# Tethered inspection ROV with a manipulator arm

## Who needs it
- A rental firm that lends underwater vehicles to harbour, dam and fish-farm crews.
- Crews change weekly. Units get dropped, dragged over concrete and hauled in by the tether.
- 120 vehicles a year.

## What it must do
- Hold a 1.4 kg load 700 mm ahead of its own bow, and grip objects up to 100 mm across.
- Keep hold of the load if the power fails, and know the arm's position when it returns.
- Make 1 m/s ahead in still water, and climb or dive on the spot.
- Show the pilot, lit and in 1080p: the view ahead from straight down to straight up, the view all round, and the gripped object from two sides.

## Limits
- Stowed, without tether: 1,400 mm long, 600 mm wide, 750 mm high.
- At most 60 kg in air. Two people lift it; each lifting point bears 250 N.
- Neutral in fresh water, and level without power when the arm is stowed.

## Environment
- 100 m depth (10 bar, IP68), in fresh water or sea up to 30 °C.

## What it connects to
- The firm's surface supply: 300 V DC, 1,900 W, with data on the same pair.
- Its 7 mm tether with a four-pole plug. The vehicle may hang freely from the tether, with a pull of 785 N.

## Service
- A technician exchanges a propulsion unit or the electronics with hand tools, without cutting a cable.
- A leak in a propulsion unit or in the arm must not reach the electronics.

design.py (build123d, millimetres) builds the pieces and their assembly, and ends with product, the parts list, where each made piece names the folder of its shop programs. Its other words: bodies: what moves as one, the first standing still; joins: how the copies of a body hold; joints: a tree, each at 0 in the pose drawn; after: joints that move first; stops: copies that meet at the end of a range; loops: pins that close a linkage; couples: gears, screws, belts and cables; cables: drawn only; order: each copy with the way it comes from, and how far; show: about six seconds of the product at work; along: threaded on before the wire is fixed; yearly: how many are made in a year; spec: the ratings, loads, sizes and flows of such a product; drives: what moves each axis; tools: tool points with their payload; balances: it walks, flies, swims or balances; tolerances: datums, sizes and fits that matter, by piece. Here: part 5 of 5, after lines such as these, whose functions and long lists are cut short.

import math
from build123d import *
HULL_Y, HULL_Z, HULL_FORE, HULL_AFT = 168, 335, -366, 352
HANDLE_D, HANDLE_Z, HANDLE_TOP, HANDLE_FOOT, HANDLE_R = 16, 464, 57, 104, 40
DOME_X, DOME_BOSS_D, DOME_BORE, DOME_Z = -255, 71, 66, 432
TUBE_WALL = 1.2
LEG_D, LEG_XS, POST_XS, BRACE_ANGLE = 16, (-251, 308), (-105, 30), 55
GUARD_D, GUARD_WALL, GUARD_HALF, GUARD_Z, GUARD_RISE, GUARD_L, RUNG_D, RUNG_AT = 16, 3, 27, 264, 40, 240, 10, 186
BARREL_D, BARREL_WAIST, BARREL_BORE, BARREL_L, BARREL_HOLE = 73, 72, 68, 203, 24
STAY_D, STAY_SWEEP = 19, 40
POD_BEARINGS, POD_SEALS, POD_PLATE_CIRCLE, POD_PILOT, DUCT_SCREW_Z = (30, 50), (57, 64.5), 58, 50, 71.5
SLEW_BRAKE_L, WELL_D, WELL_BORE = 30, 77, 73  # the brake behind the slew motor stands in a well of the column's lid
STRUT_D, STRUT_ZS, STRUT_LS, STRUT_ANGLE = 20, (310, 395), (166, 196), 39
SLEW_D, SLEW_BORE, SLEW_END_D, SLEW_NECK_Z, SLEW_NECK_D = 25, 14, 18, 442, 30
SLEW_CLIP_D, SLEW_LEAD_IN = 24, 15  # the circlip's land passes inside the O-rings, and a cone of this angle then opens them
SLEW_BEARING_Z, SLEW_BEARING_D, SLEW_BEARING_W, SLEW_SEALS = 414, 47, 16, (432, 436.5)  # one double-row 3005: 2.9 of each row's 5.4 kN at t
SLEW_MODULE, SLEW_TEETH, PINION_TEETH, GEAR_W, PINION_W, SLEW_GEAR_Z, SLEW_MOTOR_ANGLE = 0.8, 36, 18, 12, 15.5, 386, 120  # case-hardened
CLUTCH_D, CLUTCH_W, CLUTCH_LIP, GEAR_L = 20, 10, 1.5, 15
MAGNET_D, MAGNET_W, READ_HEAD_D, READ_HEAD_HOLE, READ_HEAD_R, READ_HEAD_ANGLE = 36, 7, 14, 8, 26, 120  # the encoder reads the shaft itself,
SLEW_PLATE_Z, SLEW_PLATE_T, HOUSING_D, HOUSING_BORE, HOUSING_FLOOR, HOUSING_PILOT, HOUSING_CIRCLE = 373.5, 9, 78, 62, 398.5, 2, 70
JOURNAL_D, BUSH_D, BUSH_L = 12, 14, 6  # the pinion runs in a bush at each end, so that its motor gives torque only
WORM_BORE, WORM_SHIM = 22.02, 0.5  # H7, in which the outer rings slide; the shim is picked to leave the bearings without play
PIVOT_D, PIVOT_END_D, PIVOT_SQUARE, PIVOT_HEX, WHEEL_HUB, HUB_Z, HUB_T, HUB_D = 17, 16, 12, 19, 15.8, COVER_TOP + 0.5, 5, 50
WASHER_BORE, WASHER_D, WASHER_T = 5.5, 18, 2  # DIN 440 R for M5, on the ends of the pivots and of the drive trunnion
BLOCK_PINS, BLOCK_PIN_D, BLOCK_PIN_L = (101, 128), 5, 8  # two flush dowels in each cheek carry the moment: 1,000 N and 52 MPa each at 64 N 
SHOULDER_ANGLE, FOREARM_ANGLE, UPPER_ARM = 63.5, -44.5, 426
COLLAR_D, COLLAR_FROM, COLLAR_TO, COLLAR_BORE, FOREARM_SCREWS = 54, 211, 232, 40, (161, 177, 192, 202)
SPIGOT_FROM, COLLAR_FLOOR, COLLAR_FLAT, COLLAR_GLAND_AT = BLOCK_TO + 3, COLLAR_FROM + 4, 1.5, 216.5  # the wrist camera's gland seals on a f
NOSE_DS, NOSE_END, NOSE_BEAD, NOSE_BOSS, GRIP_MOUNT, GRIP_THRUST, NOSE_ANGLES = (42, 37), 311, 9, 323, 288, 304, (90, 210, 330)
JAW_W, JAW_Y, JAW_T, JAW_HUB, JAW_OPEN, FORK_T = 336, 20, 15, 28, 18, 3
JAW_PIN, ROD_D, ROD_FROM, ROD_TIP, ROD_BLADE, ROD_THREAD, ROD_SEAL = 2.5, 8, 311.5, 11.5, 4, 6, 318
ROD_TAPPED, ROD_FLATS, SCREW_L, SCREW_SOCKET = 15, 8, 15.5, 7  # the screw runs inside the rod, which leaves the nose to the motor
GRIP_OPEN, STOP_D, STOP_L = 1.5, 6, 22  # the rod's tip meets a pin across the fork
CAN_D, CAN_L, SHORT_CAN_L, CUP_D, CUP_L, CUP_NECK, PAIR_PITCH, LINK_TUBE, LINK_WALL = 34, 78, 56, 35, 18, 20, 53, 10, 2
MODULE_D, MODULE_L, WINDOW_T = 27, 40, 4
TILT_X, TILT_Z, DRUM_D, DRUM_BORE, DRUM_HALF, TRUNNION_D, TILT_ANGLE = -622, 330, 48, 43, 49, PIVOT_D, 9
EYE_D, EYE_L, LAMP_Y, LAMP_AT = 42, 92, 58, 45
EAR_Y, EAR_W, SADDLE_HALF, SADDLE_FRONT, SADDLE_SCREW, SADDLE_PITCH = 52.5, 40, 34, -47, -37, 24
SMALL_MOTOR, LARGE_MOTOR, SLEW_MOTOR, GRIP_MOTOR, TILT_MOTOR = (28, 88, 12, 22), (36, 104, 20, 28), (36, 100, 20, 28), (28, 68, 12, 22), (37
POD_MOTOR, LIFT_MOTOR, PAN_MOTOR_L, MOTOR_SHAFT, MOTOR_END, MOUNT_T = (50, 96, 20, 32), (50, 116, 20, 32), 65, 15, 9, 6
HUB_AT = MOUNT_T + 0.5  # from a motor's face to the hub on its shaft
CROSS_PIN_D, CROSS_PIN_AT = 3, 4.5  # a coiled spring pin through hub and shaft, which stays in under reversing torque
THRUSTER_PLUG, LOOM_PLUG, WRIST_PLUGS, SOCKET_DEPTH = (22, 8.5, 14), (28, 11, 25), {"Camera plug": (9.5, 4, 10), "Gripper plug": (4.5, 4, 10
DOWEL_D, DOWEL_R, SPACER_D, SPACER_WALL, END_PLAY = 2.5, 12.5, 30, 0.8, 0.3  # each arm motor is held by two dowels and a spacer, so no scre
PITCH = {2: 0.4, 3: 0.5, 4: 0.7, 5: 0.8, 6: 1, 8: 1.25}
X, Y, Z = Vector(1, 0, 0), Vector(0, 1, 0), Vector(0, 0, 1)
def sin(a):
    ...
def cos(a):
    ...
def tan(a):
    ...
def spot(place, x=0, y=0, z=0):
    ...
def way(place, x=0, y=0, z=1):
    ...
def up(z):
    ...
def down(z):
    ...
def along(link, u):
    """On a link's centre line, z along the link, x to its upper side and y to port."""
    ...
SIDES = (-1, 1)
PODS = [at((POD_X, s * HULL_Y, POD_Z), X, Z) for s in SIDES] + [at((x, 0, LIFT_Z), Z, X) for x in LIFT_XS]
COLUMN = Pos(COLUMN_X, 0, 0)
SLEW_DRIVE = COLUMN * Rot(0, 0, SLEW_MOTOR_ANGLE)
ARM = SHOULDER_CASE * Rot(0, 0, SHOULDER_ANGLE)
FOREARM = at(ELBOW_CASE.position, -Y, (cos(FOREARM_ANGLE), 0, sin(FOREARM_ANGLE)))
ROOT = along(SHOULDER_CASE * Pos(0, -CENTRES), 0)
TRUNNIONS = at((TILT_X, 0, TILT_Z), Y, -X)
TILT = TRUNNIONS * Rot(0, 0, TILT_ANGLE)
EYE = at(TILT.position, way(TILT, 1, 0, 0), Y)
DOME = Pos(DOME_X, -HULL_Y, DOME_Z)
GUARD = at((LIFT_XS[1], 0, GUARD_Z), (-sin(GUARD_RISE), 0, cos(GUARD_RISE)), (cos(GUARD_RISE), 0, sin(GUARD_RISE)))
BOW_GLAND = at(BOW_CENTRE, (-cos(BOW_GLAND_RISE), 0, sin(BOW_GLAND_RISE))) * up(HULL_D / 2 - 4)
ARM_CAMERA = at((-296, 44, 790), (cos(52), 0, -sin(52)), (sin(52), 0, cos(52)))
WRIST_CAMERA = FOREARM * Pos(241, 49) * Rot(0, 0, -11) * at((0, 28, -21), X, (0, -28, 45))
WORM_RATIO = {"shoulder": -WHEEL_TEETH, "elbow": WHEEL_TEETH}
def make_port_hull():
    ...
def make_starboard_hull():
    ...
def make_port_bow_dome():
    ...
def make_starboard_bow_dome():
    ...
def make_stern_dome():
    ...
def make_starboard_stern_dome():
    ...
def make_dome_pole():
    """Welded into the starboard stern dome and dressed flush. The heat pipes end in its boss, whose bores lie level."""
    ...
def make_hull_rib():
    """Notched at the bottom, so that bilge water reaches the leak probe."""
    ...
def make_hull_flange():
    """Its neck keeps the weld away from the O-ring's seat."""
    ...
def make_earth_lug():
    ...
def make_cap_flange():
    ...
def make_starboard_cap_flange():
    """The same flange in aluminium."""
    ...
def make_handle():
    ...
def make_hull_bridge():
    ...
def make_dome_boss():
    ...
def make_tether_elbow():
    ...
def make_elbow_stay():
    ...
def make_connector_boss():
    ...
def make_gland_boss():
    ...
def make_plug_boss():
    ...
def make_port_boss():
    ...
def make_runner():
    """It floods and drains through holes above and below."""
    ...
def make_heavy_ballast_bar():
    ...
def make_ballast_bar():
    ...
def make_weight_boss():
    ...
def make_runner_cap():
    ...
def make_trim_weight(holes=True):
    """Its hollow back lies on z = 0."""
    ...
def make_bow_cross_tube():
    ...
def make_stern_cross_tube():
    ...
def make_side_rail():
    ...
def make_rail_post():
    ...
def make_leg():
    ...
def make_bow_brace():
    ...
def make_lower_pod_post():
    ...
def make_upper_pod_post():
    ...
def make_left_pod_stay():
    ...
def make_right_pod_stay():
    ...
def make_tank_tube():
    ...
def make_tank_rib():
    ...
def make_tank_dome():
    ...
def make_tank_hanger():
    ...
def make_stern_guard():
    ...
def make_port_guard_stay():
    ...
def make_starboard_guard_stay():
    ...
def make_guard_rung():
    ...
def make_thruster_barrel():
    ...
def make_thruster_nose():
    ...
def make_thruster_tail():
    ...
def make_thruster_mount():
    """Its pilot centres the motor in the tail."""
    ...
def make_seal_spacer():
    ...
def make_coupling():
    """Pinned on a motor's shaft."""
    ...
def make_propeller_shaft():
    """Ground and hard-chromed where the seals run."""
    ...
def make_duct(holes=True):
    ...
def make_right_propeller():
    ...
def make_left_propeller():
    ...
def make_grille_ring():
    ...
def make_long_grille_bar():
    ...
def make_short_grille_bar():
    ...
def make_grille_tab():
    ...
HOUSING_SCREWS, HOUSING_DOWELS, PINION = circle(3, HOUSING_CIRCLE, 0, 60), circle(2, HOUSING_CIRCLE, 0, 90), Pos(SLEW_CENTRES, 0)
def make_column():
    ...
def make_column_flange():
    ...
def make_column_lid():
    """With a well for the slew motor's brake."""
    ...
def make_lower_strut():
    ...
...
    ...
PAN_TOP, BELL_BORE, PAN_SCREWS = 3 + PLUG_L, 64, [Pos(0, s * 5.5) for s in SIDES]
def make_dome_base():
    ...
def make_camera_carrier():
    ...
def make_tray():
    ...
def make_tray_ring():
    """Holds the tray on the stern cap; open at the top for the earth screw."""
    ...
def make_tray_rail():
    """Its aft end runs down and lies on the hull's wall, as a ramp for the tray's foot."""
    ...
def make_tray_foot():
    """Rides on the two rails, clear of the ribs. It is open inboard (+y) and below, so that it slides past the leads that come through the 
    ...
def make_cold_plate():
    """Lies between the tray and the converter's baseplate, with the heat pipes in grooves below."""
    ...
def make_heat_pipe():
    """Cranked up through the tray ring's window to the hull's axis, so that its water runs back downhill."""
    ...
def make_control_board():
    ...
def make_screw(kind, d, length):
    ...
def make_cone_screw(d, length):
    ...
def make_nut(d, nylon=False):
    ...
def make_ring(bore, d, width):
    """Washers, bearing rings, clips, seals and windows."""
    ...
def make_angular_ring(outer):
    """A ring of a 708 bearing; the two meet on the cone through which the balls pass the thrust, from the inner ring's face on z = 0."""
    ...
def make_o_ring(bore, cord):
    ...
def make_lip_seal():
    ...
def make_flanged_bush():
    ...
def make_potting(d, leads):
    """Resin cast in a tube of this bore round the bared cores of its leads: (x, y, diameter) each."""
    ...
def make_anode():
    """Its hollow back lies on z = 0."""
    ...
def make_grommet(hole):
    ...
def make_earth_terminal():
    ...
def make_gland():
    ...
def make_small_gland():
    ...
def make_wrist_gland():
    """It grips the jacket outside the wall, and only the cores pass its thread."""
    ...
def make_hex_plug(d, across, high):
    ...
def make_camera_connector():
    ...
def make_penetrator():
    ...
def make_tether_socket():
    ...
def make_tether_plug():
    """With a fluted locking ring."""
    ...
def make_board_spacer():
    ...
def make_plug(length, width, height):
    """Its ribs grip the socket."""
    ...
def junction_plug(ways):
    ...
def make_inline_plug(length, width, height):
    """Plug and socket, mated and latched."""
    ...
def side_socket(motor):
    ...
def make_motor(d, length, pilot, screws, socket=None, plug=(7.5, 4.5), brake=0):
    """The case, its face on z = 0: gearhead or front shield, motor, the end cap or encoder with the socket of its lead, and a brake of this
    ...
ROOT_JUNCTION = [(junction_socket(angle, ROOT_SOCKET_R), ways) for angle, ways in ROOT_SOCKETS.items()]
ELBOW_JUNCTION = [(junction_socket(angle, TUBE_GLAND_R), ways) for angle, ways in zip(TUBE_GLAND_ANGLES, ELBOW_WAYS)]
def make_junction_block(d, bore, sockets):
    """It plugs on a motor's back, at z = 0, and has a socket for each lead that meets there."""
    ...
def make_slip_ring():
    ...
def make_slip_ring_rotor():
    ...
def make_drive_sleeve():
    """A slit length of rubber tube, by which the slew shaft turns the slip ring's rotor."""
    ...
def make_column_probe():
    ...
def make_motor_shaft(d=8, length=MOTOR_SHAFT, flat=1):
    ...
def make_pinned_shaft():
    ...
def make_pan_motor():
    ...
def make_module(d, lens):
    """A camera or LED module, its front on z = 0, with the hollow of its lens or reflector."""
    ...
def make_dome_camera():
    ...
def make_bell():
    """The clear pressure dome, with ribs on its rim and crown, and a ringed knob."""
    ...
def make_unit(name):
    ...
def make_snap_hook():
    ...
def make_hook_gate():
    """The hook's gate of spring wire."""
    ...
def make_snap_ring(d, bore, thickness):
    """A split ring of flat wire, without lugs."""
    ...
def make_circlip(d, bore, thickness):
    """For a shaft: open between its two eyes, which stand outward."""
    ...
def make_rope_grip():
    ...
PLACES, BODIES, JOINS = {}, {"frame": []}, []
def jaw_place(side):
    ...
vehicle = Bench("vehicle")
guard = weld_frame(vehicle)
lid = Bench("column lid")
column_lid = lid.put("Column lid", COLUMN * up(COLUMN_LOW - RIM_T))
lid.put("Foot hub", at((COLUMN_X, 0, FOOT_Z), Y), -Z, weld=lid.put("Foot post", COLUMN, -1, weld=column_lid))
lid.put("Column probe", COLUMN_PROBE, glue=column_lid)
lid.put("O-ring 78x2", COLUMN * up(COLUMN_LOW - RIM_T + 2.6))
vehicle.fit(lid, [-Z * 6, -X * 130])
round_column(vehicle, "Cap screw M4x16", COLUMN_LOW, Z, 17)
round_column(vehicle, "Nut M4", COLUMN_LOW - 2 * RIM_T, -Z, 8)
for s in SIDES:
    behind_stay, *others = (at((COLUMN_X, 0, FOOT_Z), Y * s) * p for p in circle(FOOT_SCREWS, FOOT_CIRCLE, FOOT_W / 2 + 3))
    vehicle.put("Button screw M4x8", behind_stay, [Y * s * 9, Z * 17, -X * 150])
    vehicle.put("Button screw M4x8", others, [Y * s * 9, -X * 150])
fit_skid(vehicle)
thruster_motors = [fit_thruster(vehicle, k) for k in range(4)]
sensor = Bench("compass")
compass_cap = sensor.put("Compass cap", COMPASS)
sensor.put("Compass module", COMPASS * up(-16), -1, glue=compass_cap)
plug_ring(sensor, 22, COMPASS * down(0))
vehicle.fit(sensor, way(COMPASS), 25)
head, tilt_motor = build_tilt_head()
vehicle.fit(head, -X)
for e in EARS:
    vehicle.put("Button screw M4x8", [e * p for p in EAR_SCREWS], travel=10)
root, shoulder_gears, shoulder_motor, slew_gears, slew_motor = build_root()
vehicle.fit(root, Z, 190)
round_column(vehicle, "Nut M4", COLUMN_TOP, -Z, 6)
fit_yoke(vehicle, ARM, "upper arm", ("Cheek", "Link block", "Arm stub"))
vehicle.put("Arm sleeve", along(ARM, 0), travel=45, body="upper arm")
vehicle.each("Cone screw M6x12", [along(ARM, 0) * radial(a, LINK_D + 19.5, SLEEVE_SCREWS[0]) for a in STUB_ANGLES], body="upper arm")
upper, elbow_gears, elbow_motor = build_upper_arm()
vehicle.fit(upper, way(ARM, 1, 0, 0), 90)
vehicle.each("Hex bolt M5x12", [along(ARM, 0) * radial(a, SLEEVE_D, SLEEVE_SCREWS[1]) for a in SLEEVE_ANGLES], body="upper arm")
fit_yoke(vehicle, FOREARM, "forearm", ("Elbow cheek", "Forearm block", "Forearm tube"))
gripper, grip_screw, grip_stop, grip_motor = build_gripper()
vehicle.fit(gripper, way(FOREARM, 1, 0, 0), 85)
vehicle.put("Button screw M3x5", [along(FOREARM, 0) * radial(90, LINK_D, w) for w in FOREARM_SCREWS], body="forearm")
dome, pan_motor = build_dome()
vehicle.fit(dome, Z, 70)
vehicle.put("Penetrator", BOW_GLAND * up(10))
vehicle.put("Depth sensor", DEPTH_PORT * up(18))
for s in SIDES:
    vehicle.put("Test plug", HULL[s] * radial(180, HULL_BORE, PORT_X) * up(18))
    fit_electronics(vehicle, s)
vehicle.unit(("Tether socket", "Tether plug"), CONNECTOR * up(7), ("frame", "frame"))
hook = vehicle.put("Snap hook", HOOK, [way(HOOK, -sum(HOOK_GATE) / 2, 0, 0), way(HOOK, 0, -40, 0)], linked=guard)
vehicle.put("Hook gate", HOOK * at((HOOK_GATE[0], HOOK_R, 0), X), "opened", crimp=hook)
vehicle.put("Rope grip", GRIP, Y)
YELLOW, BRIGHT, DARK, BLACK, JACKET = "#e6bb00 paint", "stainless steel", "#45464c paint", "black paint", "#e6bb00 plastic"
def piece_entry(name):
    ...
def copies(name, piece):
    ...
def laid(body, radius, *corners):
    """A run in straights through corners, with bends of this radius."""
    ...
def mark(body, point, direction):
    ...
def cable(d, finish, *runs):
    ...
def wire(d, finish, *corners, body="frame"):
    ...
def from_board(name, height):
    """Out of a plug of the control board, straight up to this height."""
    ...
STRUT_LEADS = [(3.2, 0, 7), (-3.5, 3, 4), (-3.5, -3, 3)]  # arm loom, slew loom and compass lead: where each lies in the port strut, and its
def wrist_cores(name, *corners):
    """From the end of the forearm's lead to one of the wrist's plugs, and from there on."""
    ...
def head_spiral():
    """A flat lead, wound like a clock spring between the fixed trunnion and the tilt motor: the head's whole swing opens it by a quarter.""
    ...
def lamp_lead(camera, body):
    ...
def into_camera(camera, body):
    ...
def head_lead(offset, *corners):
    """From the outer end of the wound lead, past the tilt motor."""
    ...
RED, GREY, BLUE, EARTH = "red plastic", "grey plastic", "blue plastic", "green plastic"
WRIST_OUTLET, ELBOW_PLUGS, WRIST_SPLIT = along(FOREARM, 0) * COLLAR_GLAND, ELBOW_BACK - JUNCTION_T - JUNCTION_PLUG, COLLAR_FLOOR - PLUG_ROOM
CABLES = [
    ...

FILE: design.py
    cable(5, JACKET, [mark("forearm", spot(WRIST_OUTLET, z=z), Y) for z in (2, 20)],
          [mark("forearm", *p) for p in (((-49, 67, 731), (1, 0.4, 0)), ((-33, 71, 750), (0, -0.1, 1)), ((-39, 60, 817), (-0.1, -0.25, 1)), ((-38, 39, 836), (0.2, -1, 0)))],
          into_camera(WRIST_CAMERA, "forearm")),
    *wrist_cores("Camera plug", spot(WRIST_OUTLET, z=5.5 - COLLAR_D / 2 + COLLAR_FLAT), spot(WRIST_OUTLET, z=2)),
    *wrist_cores("Gripper plug", spot(FOREARM, GRIP_MOUNT - GRIP_MOTOR[1] + SOCKET_DEPTH)),
    lamp_lead(ARM_CAMERA, "upper arm"), lamp_lead(WRIST_CAMERA, "forearm"),
    # bow head
    cable(5, JACKET, laid("frame", 20, *from_board("head", 352), spot(BOW_GLAND, z=-70), spot(BOW_GLAND, z=40)),
          [mark("frame", (-530, -146, 346), (-4, 2.4, -2)), mark("frame", (-598, -114, 316), (-1, 0.1, 0))], [mark("frame", spot(TRUNNIONS, z=z), Y) for z in (-EAR_Y - 25, -DRUM_HALF + 4)]),
    head_spiral(),
    head_lead(0, spot(EYE, z=EYE_L - MODULE_L)),
    *(head_lead(1.8 * s, *(spot(EYE, x, 0, z) for x, z in ((0, LAMP_AT), (s * LAMP_Y, LAMP_AT), (s * LAMP_Y, LAMP_AT - CUP_L / 2 + SHORT_CAN_L - MODULE_L)))) for s in SIDES),
    # dome: the camera's flat lead winds round the hub
    wire(3, GREY, *from_board("dome", 362), (DOME_X, -HULL_Y, 362), spot(DOME, z=PAN_TOP - 3 - PAN_MOTOR_L)),
    cable(0.8, GREY, laid("frame", 3, *from_board("dome", 368), (DOME_X + 16, -HULL_Y, 368), spot(DOME, 16, 0, PAN_TOP + 1.7), spot(DOME, 17, -6, PAN_TOP + 1.7)),
          [mark("frame", spot(DOME, 0, -20, PAN_TOP + 1.7), -X), mark("pan", spot(DOME, -20, 0, PAN_TOP + 1.7), Y)],
          laid("pan", 3, spot(DOME, -6, 17, PAN_TOP + 1.7), spot(DOME, 0, 17, PAN_TOP + 1.7), spot(DOME, 0, 17, PAN_TOP + 16), spot(DOME, 0, 11, PAN_TOP + 16)))]


if __name__ == "__main__":
    assembly = Compound(children=[
        *copies("Runner", make_runner()),  # Runner
        *copies("Bow cross tube", make_bow_cross_tube()),  # Bow cross tube
        *copies("Stern cross tube", make_stern_cross_tube()),  # Stern cross tube
        *copies("Weight boss", make_weight_boss()),  # Weight boss
        *copies("Rail post", make_rail_post()),  # Rail post
        *copies("Side rail", make_side_rail()),  # Side rail
        *copies("Leg", make_leg()),  # Leg
        *copies("Bow brace", make_bow_brace()),  # Bow brace
        *copies("Lower pod post", make_lower_pod_post()),  # Lower pod post
        *copies("Thruster barrel", make_thruster_barrel()),  # Thruster barrel
        *copies("Upper pod post", make_upper_pod_post()),  # Upper pod post
        *copies("Port hull", make_port_hull()),  # Port hull
        *copies("Hull rib", make_hull_rib()),  # Hull rib
        *copies("Tray rail", make_tray_rail()),  # Tray rail
        *copies("Earth lug", make_earth_lug()),  # Earth lug
        *copies("Hull flange", make_hull_flange()),  # Hull flange
        *copies("Port bow dome", make_port_bow_dome()),  # Port bow dome
        *copies("Handle", make_handle()),  # Handle
        *copies("Port boss", make_port_boss()),  # Port boss
        *copies("Lower strut", make_lower_strut()),  # Lower strut
        *copies("Upper strut", make_upper_strut()),  # Upper strut
        *copies("Port bow stay", make_port_bow_stay()),  # Port bow stay
        *copies("Stay flange", make_stay_flange()),  # Stay flange
        *copies("Dome boss", make_dome_boss()),  # Dome boss
        *copies("Tether elbow", make_tether_elbow()),  # Tether elbow
        *copies("Elbow stay", make_elbow_stay()),  # Elbow stay
        *copies("Connector boss", make_connector_boss()),  # Connector boss
        *copies("Gland boss", make_gland_boss()),  # Gland boss
        *copies("Hull bridge", make_hull_bridge()),  # Hull bridge
        *copies("Left pod stay", make_left_pod_stay()),  # Left pod stay
        *copies("Right pod stay", make_right_pod_stay()),  # Right pod stay
        *copies("Stern guard", make_stern_guard()),  # Stern guard
        *copies("Guard rung", make_guard_rung()),  # Guard rung
        *copies("Port guard stay", make_port_guard_stay()),  # Port guard stay
        *copies("Starboard guard stay", make_starboard_guard_stay()),  # Starboard guard stay
        *copies("Starboard hull", make_starboard_hull()),  # Starboard hull
        *copies("Starboard bow dome", make_starboard_bow_dome()),  # Starboard bow dome
        *copies("Starboard bow stay", make_starboard_bow_stay()),  # Starboard bow stay
        *copies("Column", make_column()),  # Column
        *copies("Column flange", make_column_flange()),  # Column flange
        *copies("Camera saddle", make_camera_saddle()),  # Camera saddle
        *copies("Compass tube", make_compass_tube()),  # Compass tube
        *copies("Compass boss", make_compass_boss()),  # Compass boss
        *copies("Tank tube", make_tank_tube()),  # Tank tube
        *copies("Tank rib", make_tank_rib()),  # Tank rib
        *copies("Tank dome", make_tank_dome()),  # Tank dome
        *copies("Tank hanger", make_tank_hanger()),  # Tank hanger
        *copies("Grommet 10", make_grommet(10)),  # Grommet 10
        *copies("Grommet 24", make_grommet(24)),  # Grommet 24
        *copies("Grommet 14", make_grommet(14)),  # Grommet 14
        *copies("Grommet 12", make_grommet(12)),  # Grommet 12
        *copies("Grommet 16", make_grommet(16)),  # Grommet 16
        *copies("Post potting", make_potting(LEG_D - 2 * TUBE_WALL, [(0, 0, 4)])),  # Post potting
        *copies("Stay potting", make_potting(STAY_D - 2 * TUBE_WALL, [(0, 0, 4)])),  # Stay potting
        *copies("Strut potting", make_potting(STRUT_D - 2 * TUBE_WALL, STRUT_LEADS)),  # Strut potting
        *copies("Column lid", make_column_lid()),  # Column lid
        *copies("Foot post", make_foot_post()),  # Foot post
        *copies("Foot hub", make_foot_hub()),  # Foot hub
        *copies("Column probe", make_column_probe()),  # Column probe
        *copies("O-ring 78x2", make_o_ring(78, 2)),  # O-ring 78x2
        *copies("Cap screw M4x16", make_screw("ISO4762", 4, 16)),  # Cap screw M4x16
        *copies("Nut M4", make_nut(4)),  # Nut M4
        *copies("Button screw M4x8", make_screw("ISO7380", 4, 8)),  # Button screw M4x8
        *copies("Heavy ballast bar", make_heavy_ballast_bar()),  # Heavy ballast bar
        *copies("Ballast bar", make_ballast_bar()),  # Ballast bar
        *copies("Runner cap", make_runner_cap()),  # Runner cap
        *copies("Button screw M4x6", make_screw("ISO7380", 4, 6)),  # Button screw M4x6
        *copies("Trim weight", make_trim_weight()),  # Trim weight
        *copies("Anode", make_anode()),  # Anode
        *copies("Countersunk screw M4x16", make_screw("ISO10642", 4, 16)),  # Countersunk screw M4x16
        *copies("Propeller shaft", make_propeller_shaft()),  # Propeller shaft
        *copies("Bearing 688 outer", make_ring(11, 16, 5)),  # Bearing 688 outer
        *copies("Bearing 688 inner", make_ring(8, 10.6, 5)),  # Bearing 688 inner
        *copies("Bearing spacer", make_bearing_spacer()),  # Bearing spacer
        *copies("Thruster tail", make_thruster_tail()),  # Thruster tail
        *copies("O-ring 65x2", make_o_ring(65, 2)),  # O-ring 65x2
        *copies("Circlip 16", make_snap_ring(16.8, 13.3, 1)),  # Circlip 16
        *copies("Lip seal", make_lip_seal()),  # Lip seal
        *copies("Seal spacer", make_seal_spacer()),  # Seal spacer
        *copies("Thruster mount", make_thruster_mount()),  # Thruster mount
        *copies("Thruster motor", make_motor(*POD_MOTOR, plug=THRUSTER_PLUG)),  # Thruster motor
        *copies("Thruster motor shaft", make_pinned_shaft()),  # Thruster motor shaft
        *copies("Lift motor", make_motor(*LIFT_MOTOR, plug=THRUSTER_PLUG)),  # Lift motor
        *copies("Lift motor shaft", make_pinned_shaft()),  # Lift motor shaft
        *copies("Thruster plug", make_plug(*THRUSTER_PLUG)),  # Thruster plug
        *copies("Countersunk screw M3x10", make_screw("ISO10642", 3, 10)),  # Countersunk screw M3x10
        *copies("Coupling", make_coupling()),  # Coupling
        *copies("Set screw M4x5", make_screw("ISO4026", 4, 5)),  # Set screw M4x5
        *copies("Countersunk screw M3x12", make_screw("ISO10642", 3, 12)),  # Countersunk screw M3x12
        *copies("Cap screw M3x12", make_screw("ISO4762", 3, 12)),  # Cap screw M3x12
        *copies("Thruster nose", make_thruster_nose()),  # Thruster nose
        *copies("Duct", make_duct()),  # Duct
        *copies("Button screw M3x8", make_screw("ISO7380", 3, 8)),  # Button screw M3x8
        *copies("Drive pin", make_ring(1.9, CROSS_PIN_D, 16)),  # Drive pin
        *copies("Left propeller", make_left_propeller()),  # Left propeller
        *copies("Lock nut M6", make_nut(6, True)),  # Lock nut M6
        *copies("Right propeller", make_right_propeller()),  # Right propeller
        *copies("Grille ring", make_grille_ring()),  # Grille ring
        *copies("Grille tab", make_grille_tab()),  # Grille tab
        *copies("Long grille bar", make_long_grille_bar()),  # Long grille bar
        *copies("Short grille bar", make_short_grille_bar()),  # Short grille bar
        *copies("Nut M3", make_nut(3)),  # Nut M3
        *copies("Compass cap", make_compass_cap()),  # Compass cap
        *copies("Compass module", make_ring(0, 14.9, 18)),  # Compass module
        *copies("O-ring 19x2", make_o_ring(19, 2)),  # O-ring 19x2
        *copies("Tilt drum", make_tilt_drum()),  # Tilt drum
        *copies("Bow camera tube", make_bow_camera_tube()),  # Bow camera tube
        *copies("Bow lamp link", make_bow_lamp_link()),  # Bow lamp link
        *copies("Lamp cup", make_lamp_cup()),  # Lamp cup
        *copies("Short can", make_short_can()),  # Short can
        *copies("Lamp module", make_module(MODULE_D, 9)),  # Lamp module
        *copies("O-ring 27.5x1.5", make_o_ring(27.5, 1.5)),  # O-ring 27.5x1.5
        *copies("Window", make_ring(0, CAN_D - 2, WINDOW_T)),  # Window
        *copies("Black bezel", make_black_bezel()),  # Black bezel
        *copies("Bow camera module", make_module(MODULE_D + EYE_D - CAN_D, 16)),  # Bow camera module
        *copies("O-ring 35.5x1.5", make_o_ring(35.5, 1.5)),  # O-ring 35.5x1.5
        *copies("Bow camera window", make_ring(0, EYE_D - 2, WINDOW_T)),  # Bow camera window
        *copies("Bow camera bezel", make_bow_camera_bezel()),  # Bow camera bezel
        *copies("Tilt motor mount", make_tilt_motor_mount()),  # Tilt motor mount
        *copies("Tilt motor", make_motor(*TILT_MOTOR, side_socket(TILT_MOTOR))),  # Tilt motor
        *copies("Tilt motor shaft", make_pinned_shaft()),  # Tilt motor shaft
        *copies("Drive trunnion", make_drive_trunnion()),  # Drive trunnion
        *copies("Drum cap", make_drum_cap()),  # Drum cap
        *copies("O-ring 17x2", make_o_ring(17, 2)),  # O-ring 17x2
        *copies("O-ring 40x2", make_o_ring(40, 2)),  # O-ring 40x2
        *copies("Thrust washer 17", make_ring(PIVOT_D + 0.2, 26, 0.4)),  # Thrust washer 17
        *copies("Drum motor cap", make_drum_motor_cap()),  # Drum motor cap
        *copies("Button screw M3x6", make_screw("ISO7380", 3, 6)),  # Button screw M3x6
        *copies("Port ear", make_port_ear()),  # Port ear
        *copies("Cable trunnion", make_cable_trunnion()),  # Cable trunnion
        *copies("Gland", make_gland()),  # Gland
        *copies("Starboard ear", make_starboard_ear()),  # Starboard ear
        *copies("Pivot washer", make_ring(WASHER_BORE, WASHER_D, WASHER_T)),  # Pivot washer
        *copies("Button screw M5x8", make_screw("ISO7380", 5, 8)),  # Button screw M5x8
        *copies("Gear case", make_gear_case()),  # Gear case
        *copies("Worm tube", make_worm_tube()),  # Worm tube
        *copies("Root wall", make_root_wall()),  # Root wall
        *copies("Root tube", make_root_tube()),  # Root tube
        *copies("Slew shaft", make_slew_shaft()),  # Slew shaft
        *copies("Plug boss", make_plug_boss()),  # Plug boss
        *copies("Worm", make_worm()),  # Worm
        *copies("Bearing 708 outer", make_angular_ring(True)),  # Bearing 708 outer
        *copies("Bearing 708 inner", make_angular_ring(False)),  # Bearing 708 inner
        *copies("Worm shim", make_ring(16, 22, WORM_SHIM)),  # Worm shim
        *copies("Worm cap", make_worm_cap()),  # Worm cap
        *copies("Worm wheel", make_worm_wheel()),  # Worm wheel
        *copies("Pivot", make_pivot()),  # Pivot
        *copies("Case cover", make_case_cover()),  # Case cover
        *copies("Flanged bush", make_flanged_bush()),  # Flanged bush
        *copies("O-ring 65.5x1.5", make_o_ring(65.5, 1.5)),  # O-ring 65.5x1.5
        *copies("Drive hub", make_drive_hub()),  # Drive hub
        *copies("Large motor mount", make_large_motor_mount()),  # Large motor mount
        *copies("Dowel", make_ring(0, DOWEL_D, 10)),  # Dowel
        *copies("Shoulder motor", make_motor(*LARGE_MOTOR, Pos(-8.5, 0) * down(-LARGE_MOTOR[1]))),  # Shoulder motor
        *copies("Shoulder motor shaft", make_pinned_shaft()),  # Shoulder motor shaft
        *copies("Junction block", make_junction_block(LARGE_MOTOR[0], 11, ROOT_JUNCTION)),  # Junction block
        *copies("Elbow junction block", make_junction_block(SMALL_MOTOR[0] - 1, 0, ELBOW_JUNCTION)),  # Elbow junction block
        *copies("Junction plug 20", make_plug(*junction_plug(20))),  # Junction plug 20
        *copies("Junction plug 12", make_plug(*junction_plug(12))),  # Junction plug 12
        *copies("Junction plug 10", make_plug(*junction_plug(10))),  # Junction plug 10
        *copies("Junction plug 6", make_plug(*junction_plug(6))),  # Junction plug 6
        *copies("Root cap", make_root_cap()),  # Root cap
        *copies("O-ring 44x2", make_o_ring(44, 2)),  # O-ring 44x2
        *copies("Fill plug", make_hex_plug(8, 14, 12)),  # Fill plug
        *copies("Slew cap", make_slew_cap()),  # Slew cap
        *copies("O-ring 25x2", make_o_ring(25, 2)),  # O-ring 25x2
        *copies("Bearing 3005 outer", make_ring(37, SLEW_BEARING_D, SLEW_BEARING_W)),  # Bearing 3005 outer
        *copies("Bearing 3005 inner", make_ring(SLEW_D, 36.5, SLEW_BEARING_W)),  # Bearing 3005 inner
        *copies("Thrust washer 25", make_ring(SLEW_D + 0.2, 36, 1)),  # Thrust washer 25
        *copies("Countersunk screw M4x20", make_screw("ISO10642", 4, 20)),  # Countersunk screw M4x20
        *copies("Encoder ring", make_ring(SLEW_D + 0.04, MAGNET_D, MAGNET_W)),  # Encoder ring
        *copies("Circlip 24", make_circlip(28.5, SLEW_CLIP_D - 1.1, 1.2)),  # Circlip 24
        *copies("Encoder head", make_ring(0, READ_HEAD_D, MAGNET_W)),  # Encoder head
        *copies("Slew housing", make_slew_housing()),  # Slew housing
        *copies("Pinion bush", make_ring(JOURNAL_D, BUSH_D, BUSH_L)),  # Pinion bush
        *copies("Slew gear", make_slew_gear()),  # Slew gear
        *copies("Tolerance ring", make_ring(SLEW_END_D - 0.08, CLUTCH_D + 0.04, CLUTCH_W)),  # Tolerance ring
        *copies("Circlip 18", make_circlip(22, SLEW_END_D - 1, 1.2)),  # Circlip 18
        *copies("Cone screw M4x6", make_cone_screw(4, 6)),  # Cone screw M4x6
        *copies("Slew plate", make_slew_plate()),  # Slew plate
        *copies("Slip ring", make_slip_ring()),  # Slip ring
        *copies("Slip ring rotor", make_slip_ring_rotor()),  # Slip ring rotor
        *copies("Drive sleeve", make_drive_sleeve()),  # Drive sleeve
        *copies("Slew motor", make_motor(*SLEW_MOTOR, side_socket(SLEW_MOTOR), brake=SLEW_BRAKE_L)),  # Slew motor
        *copies("Slew motor shaft", make_motor_shaft(length=20)),  # Slew motor shaft
        *copies("Countersunk screw M3x14", make_screw("ISO10642", 3, 14)),  # Countersunk screw M3x14
        *copies("Slew pinion", make_slew_pinion()),  # Slew pinion
        *copies("Cap screw M4x45", make_screw("ISO4762", 4, 45)),  # Cap screw M4x45
        *copies("Loom plug", make_inline_plug(*LOOM_PLUG)),  # Loom plug
        *copies("Cheek", make_cheek()),  # Cheek
        *copies("Hex bolt M4x8", make_screw("ISO4017", 4, 8)),  # Hex bolt M4x8
        *copies("Button screw M5x12", make_screw("ISO7380", 5, 12)),  # Button screw M5x12
        *copies("Link block", make_link_block()),  # Link block
        *copies("Cheek pin", make_ring(0, BLOCK_PIN_D, BLOCK_PIN_L)),  # Cheek pin
        *copies("Arm stub", make_arm_stub()),  # Arm stub
        *copies("Arm sleeve", make_arm_sleeve()),  # Arm sleeve
        *copies("Cone screw M6x12", make_cone_screw(6, 12)),  # Cone screw M6x12
        *copies("Elbow case", make_elbow_case()),  # Elbow case
        *copies("Elbow worm tube", make_elbow_worm_tube()),  # Elbow worm tube
        *copies("Motor tube", make_motor_tube()),  # Motor tube
        *copies("Small motor mount", make_small_motor_mount()),  # Small motor mount
        *copies("Arm motor", make_motor(*SMALL_MOTOR)),  # Arm motor
        *copies("Arm motor shaft", make_pinned_shaft()),  # Arm motor shaft
        *copies("Elbow motor spacer", make_elbow_motor_spacer()),  # Elbow motor spacer
        *copies("Camera clamp", make_camera_clamp()),  # Camera clamp
        *copies("Arm camera post", make_arm_camera_post()),  # Arm camera post
        *copies("Camera cup", make_camera_cup()),  # Camera cup
        *copies("Lamp link", make_lamp_link()),  # Lamp link
        *copies("Can", make_can()),  # Can
        *copies("Camera module", make_module(MODULE_D, 12)),  # Camera module
        *copies("Bezel", make_bezel()),  # Bezel
        *copies("Camera connector", make_camera_connector()),  # Camera connector
        *copies("Motor tube plug", make_motor_tube_plug()),  # Motor tube plug
        *copies("O-ring 28x2", make_o_ring(28, 2)),  # O-ring 28x2
        *copies("Small gland", make_small_gland()),  # Small gland
        *copies("Hex bolt M5x12", make_screw("ISO4017", 5, 12)),  # Hex bolt M5x12
        *copies("Elbow cheek", make_elbow_cheek()),  # Elbow cheek
        *copies("Forearm block", make_forearm_block()),  # Forearm block
        *copies("Forearm tube", make_forearm_tube()),  # Forearm tube
        *copies("Gripper nose", make_gripper_nose()),  # Gripper nose
        *copies("Fork plate", make_fork_plate()),  # Fork plate
        *copies("Wrist camera post", make_wrist_camera_post()),  # Wrist camera post
        *copies("O-ring 8x1.5", make_o_ring(8, 1.5)),  # O-ring 8x1.5
        *copies("Thrust bearing", make_ring(8.2, 16, 5)),  # Thrust bearing
        *copies("Gripper motor", make_motor(*GRIP_MOTOR)),  # Gripper motor
        *copies("Gripper motor shaft", make_motor_shaft(length=HUB_AT + SCREW_SOCKET - 0.5)),  # Gripper motor shaft
        *copies("Thrust washer 8", make_ring(8.2, 16, 0.5)),  # Thrust washer 8
        *copies("Drive screw", make_drive_screw()),  # Drive screw
        *copies("Gripper motor spacer", make_gripper_motor_spacer()),  # Gripper motor spacer
        *copies("Push rod", make_push_rod()),  # Push rod
        *copies("Jaw pin", make_ring(0, 4, 14)),  # Jaw pin
        *copies("Jaw", make_jaw()),  # Jaw
        *copies("Jaw bush", make_jaw_bush()),  # Jaw bush
        *copies("Hex bolt M5x30", make_screw("ISO4017", 5, 30)),  # Hex bolt M5x30
        *copies("Nut M5", make_nut(5)),  # Nut M5
        *copies("Stop pin", make_ring(0, STOP_D, STOP_L)),  # Stop pin
        *copies("O-ring 37x2", make_o_ring(37, 2)),  # O-ring 37x2
        *copies("Wrist collar", make_wrist_collar()),  # Wrist collar
        *copies("Wrist gland", make_wrist_gland()),  # Wrist gland
        *copies("Camera plug", make_inline_plug(*WRIST_PLUGS["Camera plug"])),  # Camera plug
        *copies("Gripper plug", make_inline_plug(*WRIST_PLUGS["Gripper plug"])),  # Gripper plug
        *copies("Button screw M3x5", make_screw("ISO7380", 3, 5)),  # Button screw M3x5
        *copies("Dome base", make_dome_base()),  # Dome base
        *copies("O-ring 63x2", make_o_ring(63, 2)),  # O-ring 63x2
        *copies("O-ring 61x2", make_o_ring(61, 2)),  # O-ring 61x2
        *copies("Pan motor", make_pan_motor()),  # Pan motor
        *copies("Pan motor shaft", make_motor_shaft(3, 10, 0.5)),  # Pan motor shaft
        *copies("Cap screw M2x6", make_screw("ISO4762", 2, 6)),  # Cap screw M2x6
        *copies("Camera carrier", make_camera_carrier()),  # Camera carrier

        *copies("Dome camera", make_dome_camera()),  # Dome camera
        *copies("Bell", make_bell()),  # Bell
        *copies("Penetrator", make_penetrator()),  # Penetrator
        *copies("Test plug", make_hex_plug(10, 15, 12)),  # Test plug
        *copies("Tray", make_tray()),  # Tray
        *copies("Tray foot", make_tray_foot()),  # Tray foot
        *copies("Cap screw M4x12", make_screw("ISO4762", 4, 12)),  # Cap screw M4x12
        *copies("Tray ring", make_tray_ring()),  # Tray ring
        *copies("Video encoder", make_unit("Video encoder")),  # Video encoder
        *copies("Tether modem", make_unit("Tether modem")),  # Tether modem
        *copies("Attitude sensor", make_unit("Attitude sensor")),  # Attitude sensor
        *copies("Leak probe", make_unit("Leak probe")),  # Leak probe
        *copies("Board spacer", make_board_spacer()),  # Board spacer
        *copies("Control board", make_control_board()),  # Control board
        *copies("Cap flange", make_cap_flange()),  # Cap flange
        *copies("Stern dome", make_stern_dome()),  # Stern dome
        *copies("O-ring 158x2.5", make_o_ring(158, 2.5)),  # O-ring 158x2.5
        *copies("Earth terminal", make_earth_terminal()),  # Earth terminal
        *copies("Cap screw M3x6", make_screw("ISO4762", 3, 6)),  # Cap screw M3x6
        *copies("Cap screw M3x10", make_screw("ISO4762", 3, 10)),  # Cap screw M3x10
        *copies("Depth sensor", make_hex_plug(10, 15, 12)),  # Depth sensor
        *copies("Cold plate", make_cold_plate()),  # Cold plate
        *copies("Heat pipe", make_heat_pipe()),  # Heat pipe
        *copies("Power converter", make_unit("Power converter")),  # Power converter
        *copies("Button screw M3x16", make_screw("ISO7380", 3, 16)),  # Button screw M3x16
        *copies("Starboard cap flange", make_starboard_cap_flange()),  # Starboard cap flange
        *copies("Starboard stern dome", make_starboard_stern_dome()),  # Starboard stern dome
        *copies("Dome pole", make_dome_pole()),  # Dome pole
        *copies("Thruster controller", make_unit("Thruster controller")),  # Thruster controller
        *copies("Fuse block", make_unit("Fuse block")),  # Fuse block
        *copies("Tether socket", make_tether_socket()),  # Tether socket
        *copies("Tether plug", make_tether_plug()),  # Tether plug
        *copies("Snap hook", make_snap_hook()),  # Snap hook
        *copies("Hook gate", make_hook_gate()),  # Hook gate
        *copies("Rope grip", make_rope_grip()),  # Rope grip
    ])


def hinge(name, on, moves, place, axis, limits=None):
    return {"name": name, "type": "hinge", "on": on, "moves": moves, "at": tuple(place.position), "axis": tuple(axis), **({"range": limits} if limits else {})}


def drive(joint, motor, rated, peak, speed):
    return {"joint": joint, "by": motor, "rated": rated, "peak": peak, "speed": speed}


PIN = spot(FOREARM, JAW_W + JAW_PIN)
GRIP_SHUT = JAW_Y * tan(JAW_TAIL + 90) - JAW_PIN
SLEWING_POSE = {"shoulder": 65, "elbow": -30}
THRUSTERS = ("port thruster", "starboard thruster", "bow lift thruster", "stern lift thruster")
product = {
    "name": "Twin-hull inspection ROV with manipulator arm",
    "yearly": 120,
    "pieces": {name: piece_entry(name) for name in PLACES},
    "bodies": BODIES,
    "joins": JOINS,
    "joints": [
        hinge("slew", "frame", "root", COLUMN * up(SLEW_NECK_Z), Z, [-20, 340]),
        hinge("shoulder", "root", "upper arm", ARM, -Y, [-105, 90]) | {"after": {"slew": 180}},  # all of it ahead of the bow; over the hulls the controller stops it at -60
        hinge("elbow", "upper arm", "forearm", FOREARM, -Y, [-30, 130]),
        {"name": "grip", "type": "slide", "on": "forearm", "moves": "rod", "at": tuple(PIN), "axis": tuple(way(FOREARM, 1, 0, 0)), "range": [round(GRIP_SHUT + 0.05, 1), GRIP_OPEN]},
        *(hinge(body, "forearm", body, jaw_place(s), way(jaw_place(s)), [-JAW_OPEN, 4.2]) for s, body in zip(SIDES, ("port jaw", "starboard jaw"))),
        hinge("camera tilt", "frame", "tilt head", TILT, Y, [-108 - TILT_ANGLE, 112 - TILT_ANGLE]),
        hinge("camera pan", "frame", "pan", DOME * up(PAN_TOP), Z, [-180, 180]),
        *(hinge(name, "frame", f"propeller {k + 1}", PODS[k] * up(BARREL_L + POD_BEARINGS[1]), way(PODS[k])) for k, name in enumerate(THRUSTERS)),
        hinge("slew pinion", "frame", "slew pinion", SLEW_DRIVE * PINION * up(SLEW_PLATE_Z), Z),
        hinge("shoulder worm", "root", "shoulder worm", ROOT, X),
        hinge("elbow worm", "upper arm", "elbow worm", along(ARM, UPPER_ARM), way(ARM, 1, 0, 0)),
        hinge("grip screw", "forearm", "grip screw", along(FOREARM, GRIP_MOUNT), way(FOREARM, 1, 0, 0))],
    "stops": [{"joint": "grip", "at": GRIP_OPEN, "between": grip_stop}],
    "loops": [{"between": [body, "rod"], "type": "slot", "at": tuple(PIN), "axis": tuple(way(jaw_place(s))), "along": tuple(way(jaw_place(s) * Rot(0, 0, JAW_TAIL), 1, 0, 0))}
              for s, body in zip(SIDES, ("port jaw", "starboard jaw"))],
    "couples": [
        {"follows": "slew pinion", "drive": "slew", "ratio": -SLEW_TEETH / PINION_TEETH, "between": slew_gears},
        {"follows": "shoulder worm", "drive": "shoulder", "ratio": WORM_RATIO["shoulder"], "between": shoulder_gears[::-1]},
        {"follows": "elbow worm", "drive": "elbow", "ratio": WORM_RATIO["elbow"], "between": elbow_gears[::-1]},
        {"follows": "grip screw", "drive": "grip", "ratio": -360 / PITCH[ROD_THREAD], "between": grip_screw}],
    "drives": [
        drive("slew", slew_motor, 9, 15, 20),  # 2:1; the peak is the gearhead's rated 8 N m, and the clutch slips just above it
        drive("shoulder", shoulder_motor, 40, 64, 15),  # 3.5 N m at 80 rpm, worm 32:1 at 36%; greased it gives 43%
        drive("elbow", elbow_motor, 19, 32, 15),
        drive("grip", grip_motor, 820, 1000, 2),  # 0.55 N m on M6 at 25%, and the bridge's limit is the peak: 50 N at the tips
        drive("camera tilt", tilt_motor[::-1], 2, 4, 30),
        drive("camera pan", pan_motor, 0.1, 0.25, 60),
        *(drive(name, motor, 0.6, 0.9, 24000) for name, motor in zip(THRUSTERS[:2], thruster_motors)),  # 69 N each: some 1.2 m/s ahead
        *(drive(name, motor, 0.74, 1.1, 27000) for name, motor in zip(THRUSTERS[2:], thruster_motors[2:]))],  # 87 N each
    "tools": [{"on": "Gripper nose-1", "at": tuple(spot(FOREARM, JAW_W + 130)), "payload_kg": 1.4}],
    "balances": True,  # it swims
    "tolerances": {"together": [["Cheek", "Link block"], ["Elbow cheek", "Forearm block"]]},  # the dowel holes of each yoke are reamed through cheeks and block at assembly
    "cables": CABLES,
    "order": vehicle.steps,
    "show": [
        {"move": {**SLEWING_POSE, "camera pan": -90}, "seconds": 0.9},
        {"move": {"slew": 180, "camera tilt": -35, **{name: 720 for name in THRUSTERS}}, "seconds": 1.4},
        {"move": {"shoulder": -60, "elbow": 65, "grip": 1, "camera tilt": -20}, "seconds": 1.6},
        {"light": True, "seconds": 0.3},
        {"move": {"grip": round(GRIP_SHUT + 0.5, 1)}, "seconds": 0.7},
        {"move": {"shoulder": 0, "elbow": 20, "camera tilt": 40, "camera pan": 100, **{name: 1440 for name in THRUSTERS}}, "seconds": 1.2}],
    "spec": {"grams": 48200, "volts": 300, "watts": 1900, "ip": 68,
             "loads": [{"on": guard, "newtons": 785, "way": [cos(12), 0, sin(12)], "at": tuple(spot(GUARD, GUARD_L))},  # the tether's 80 kg, as the vehicle hangs from it
                       *({"on": f"Handle-{k + 1}", "newtons": 250, "way": [0, 0, 1], "at": [0, s * HULL_Y, HANDLE_Z]} for k, s in enumerate(SIDES))]}}
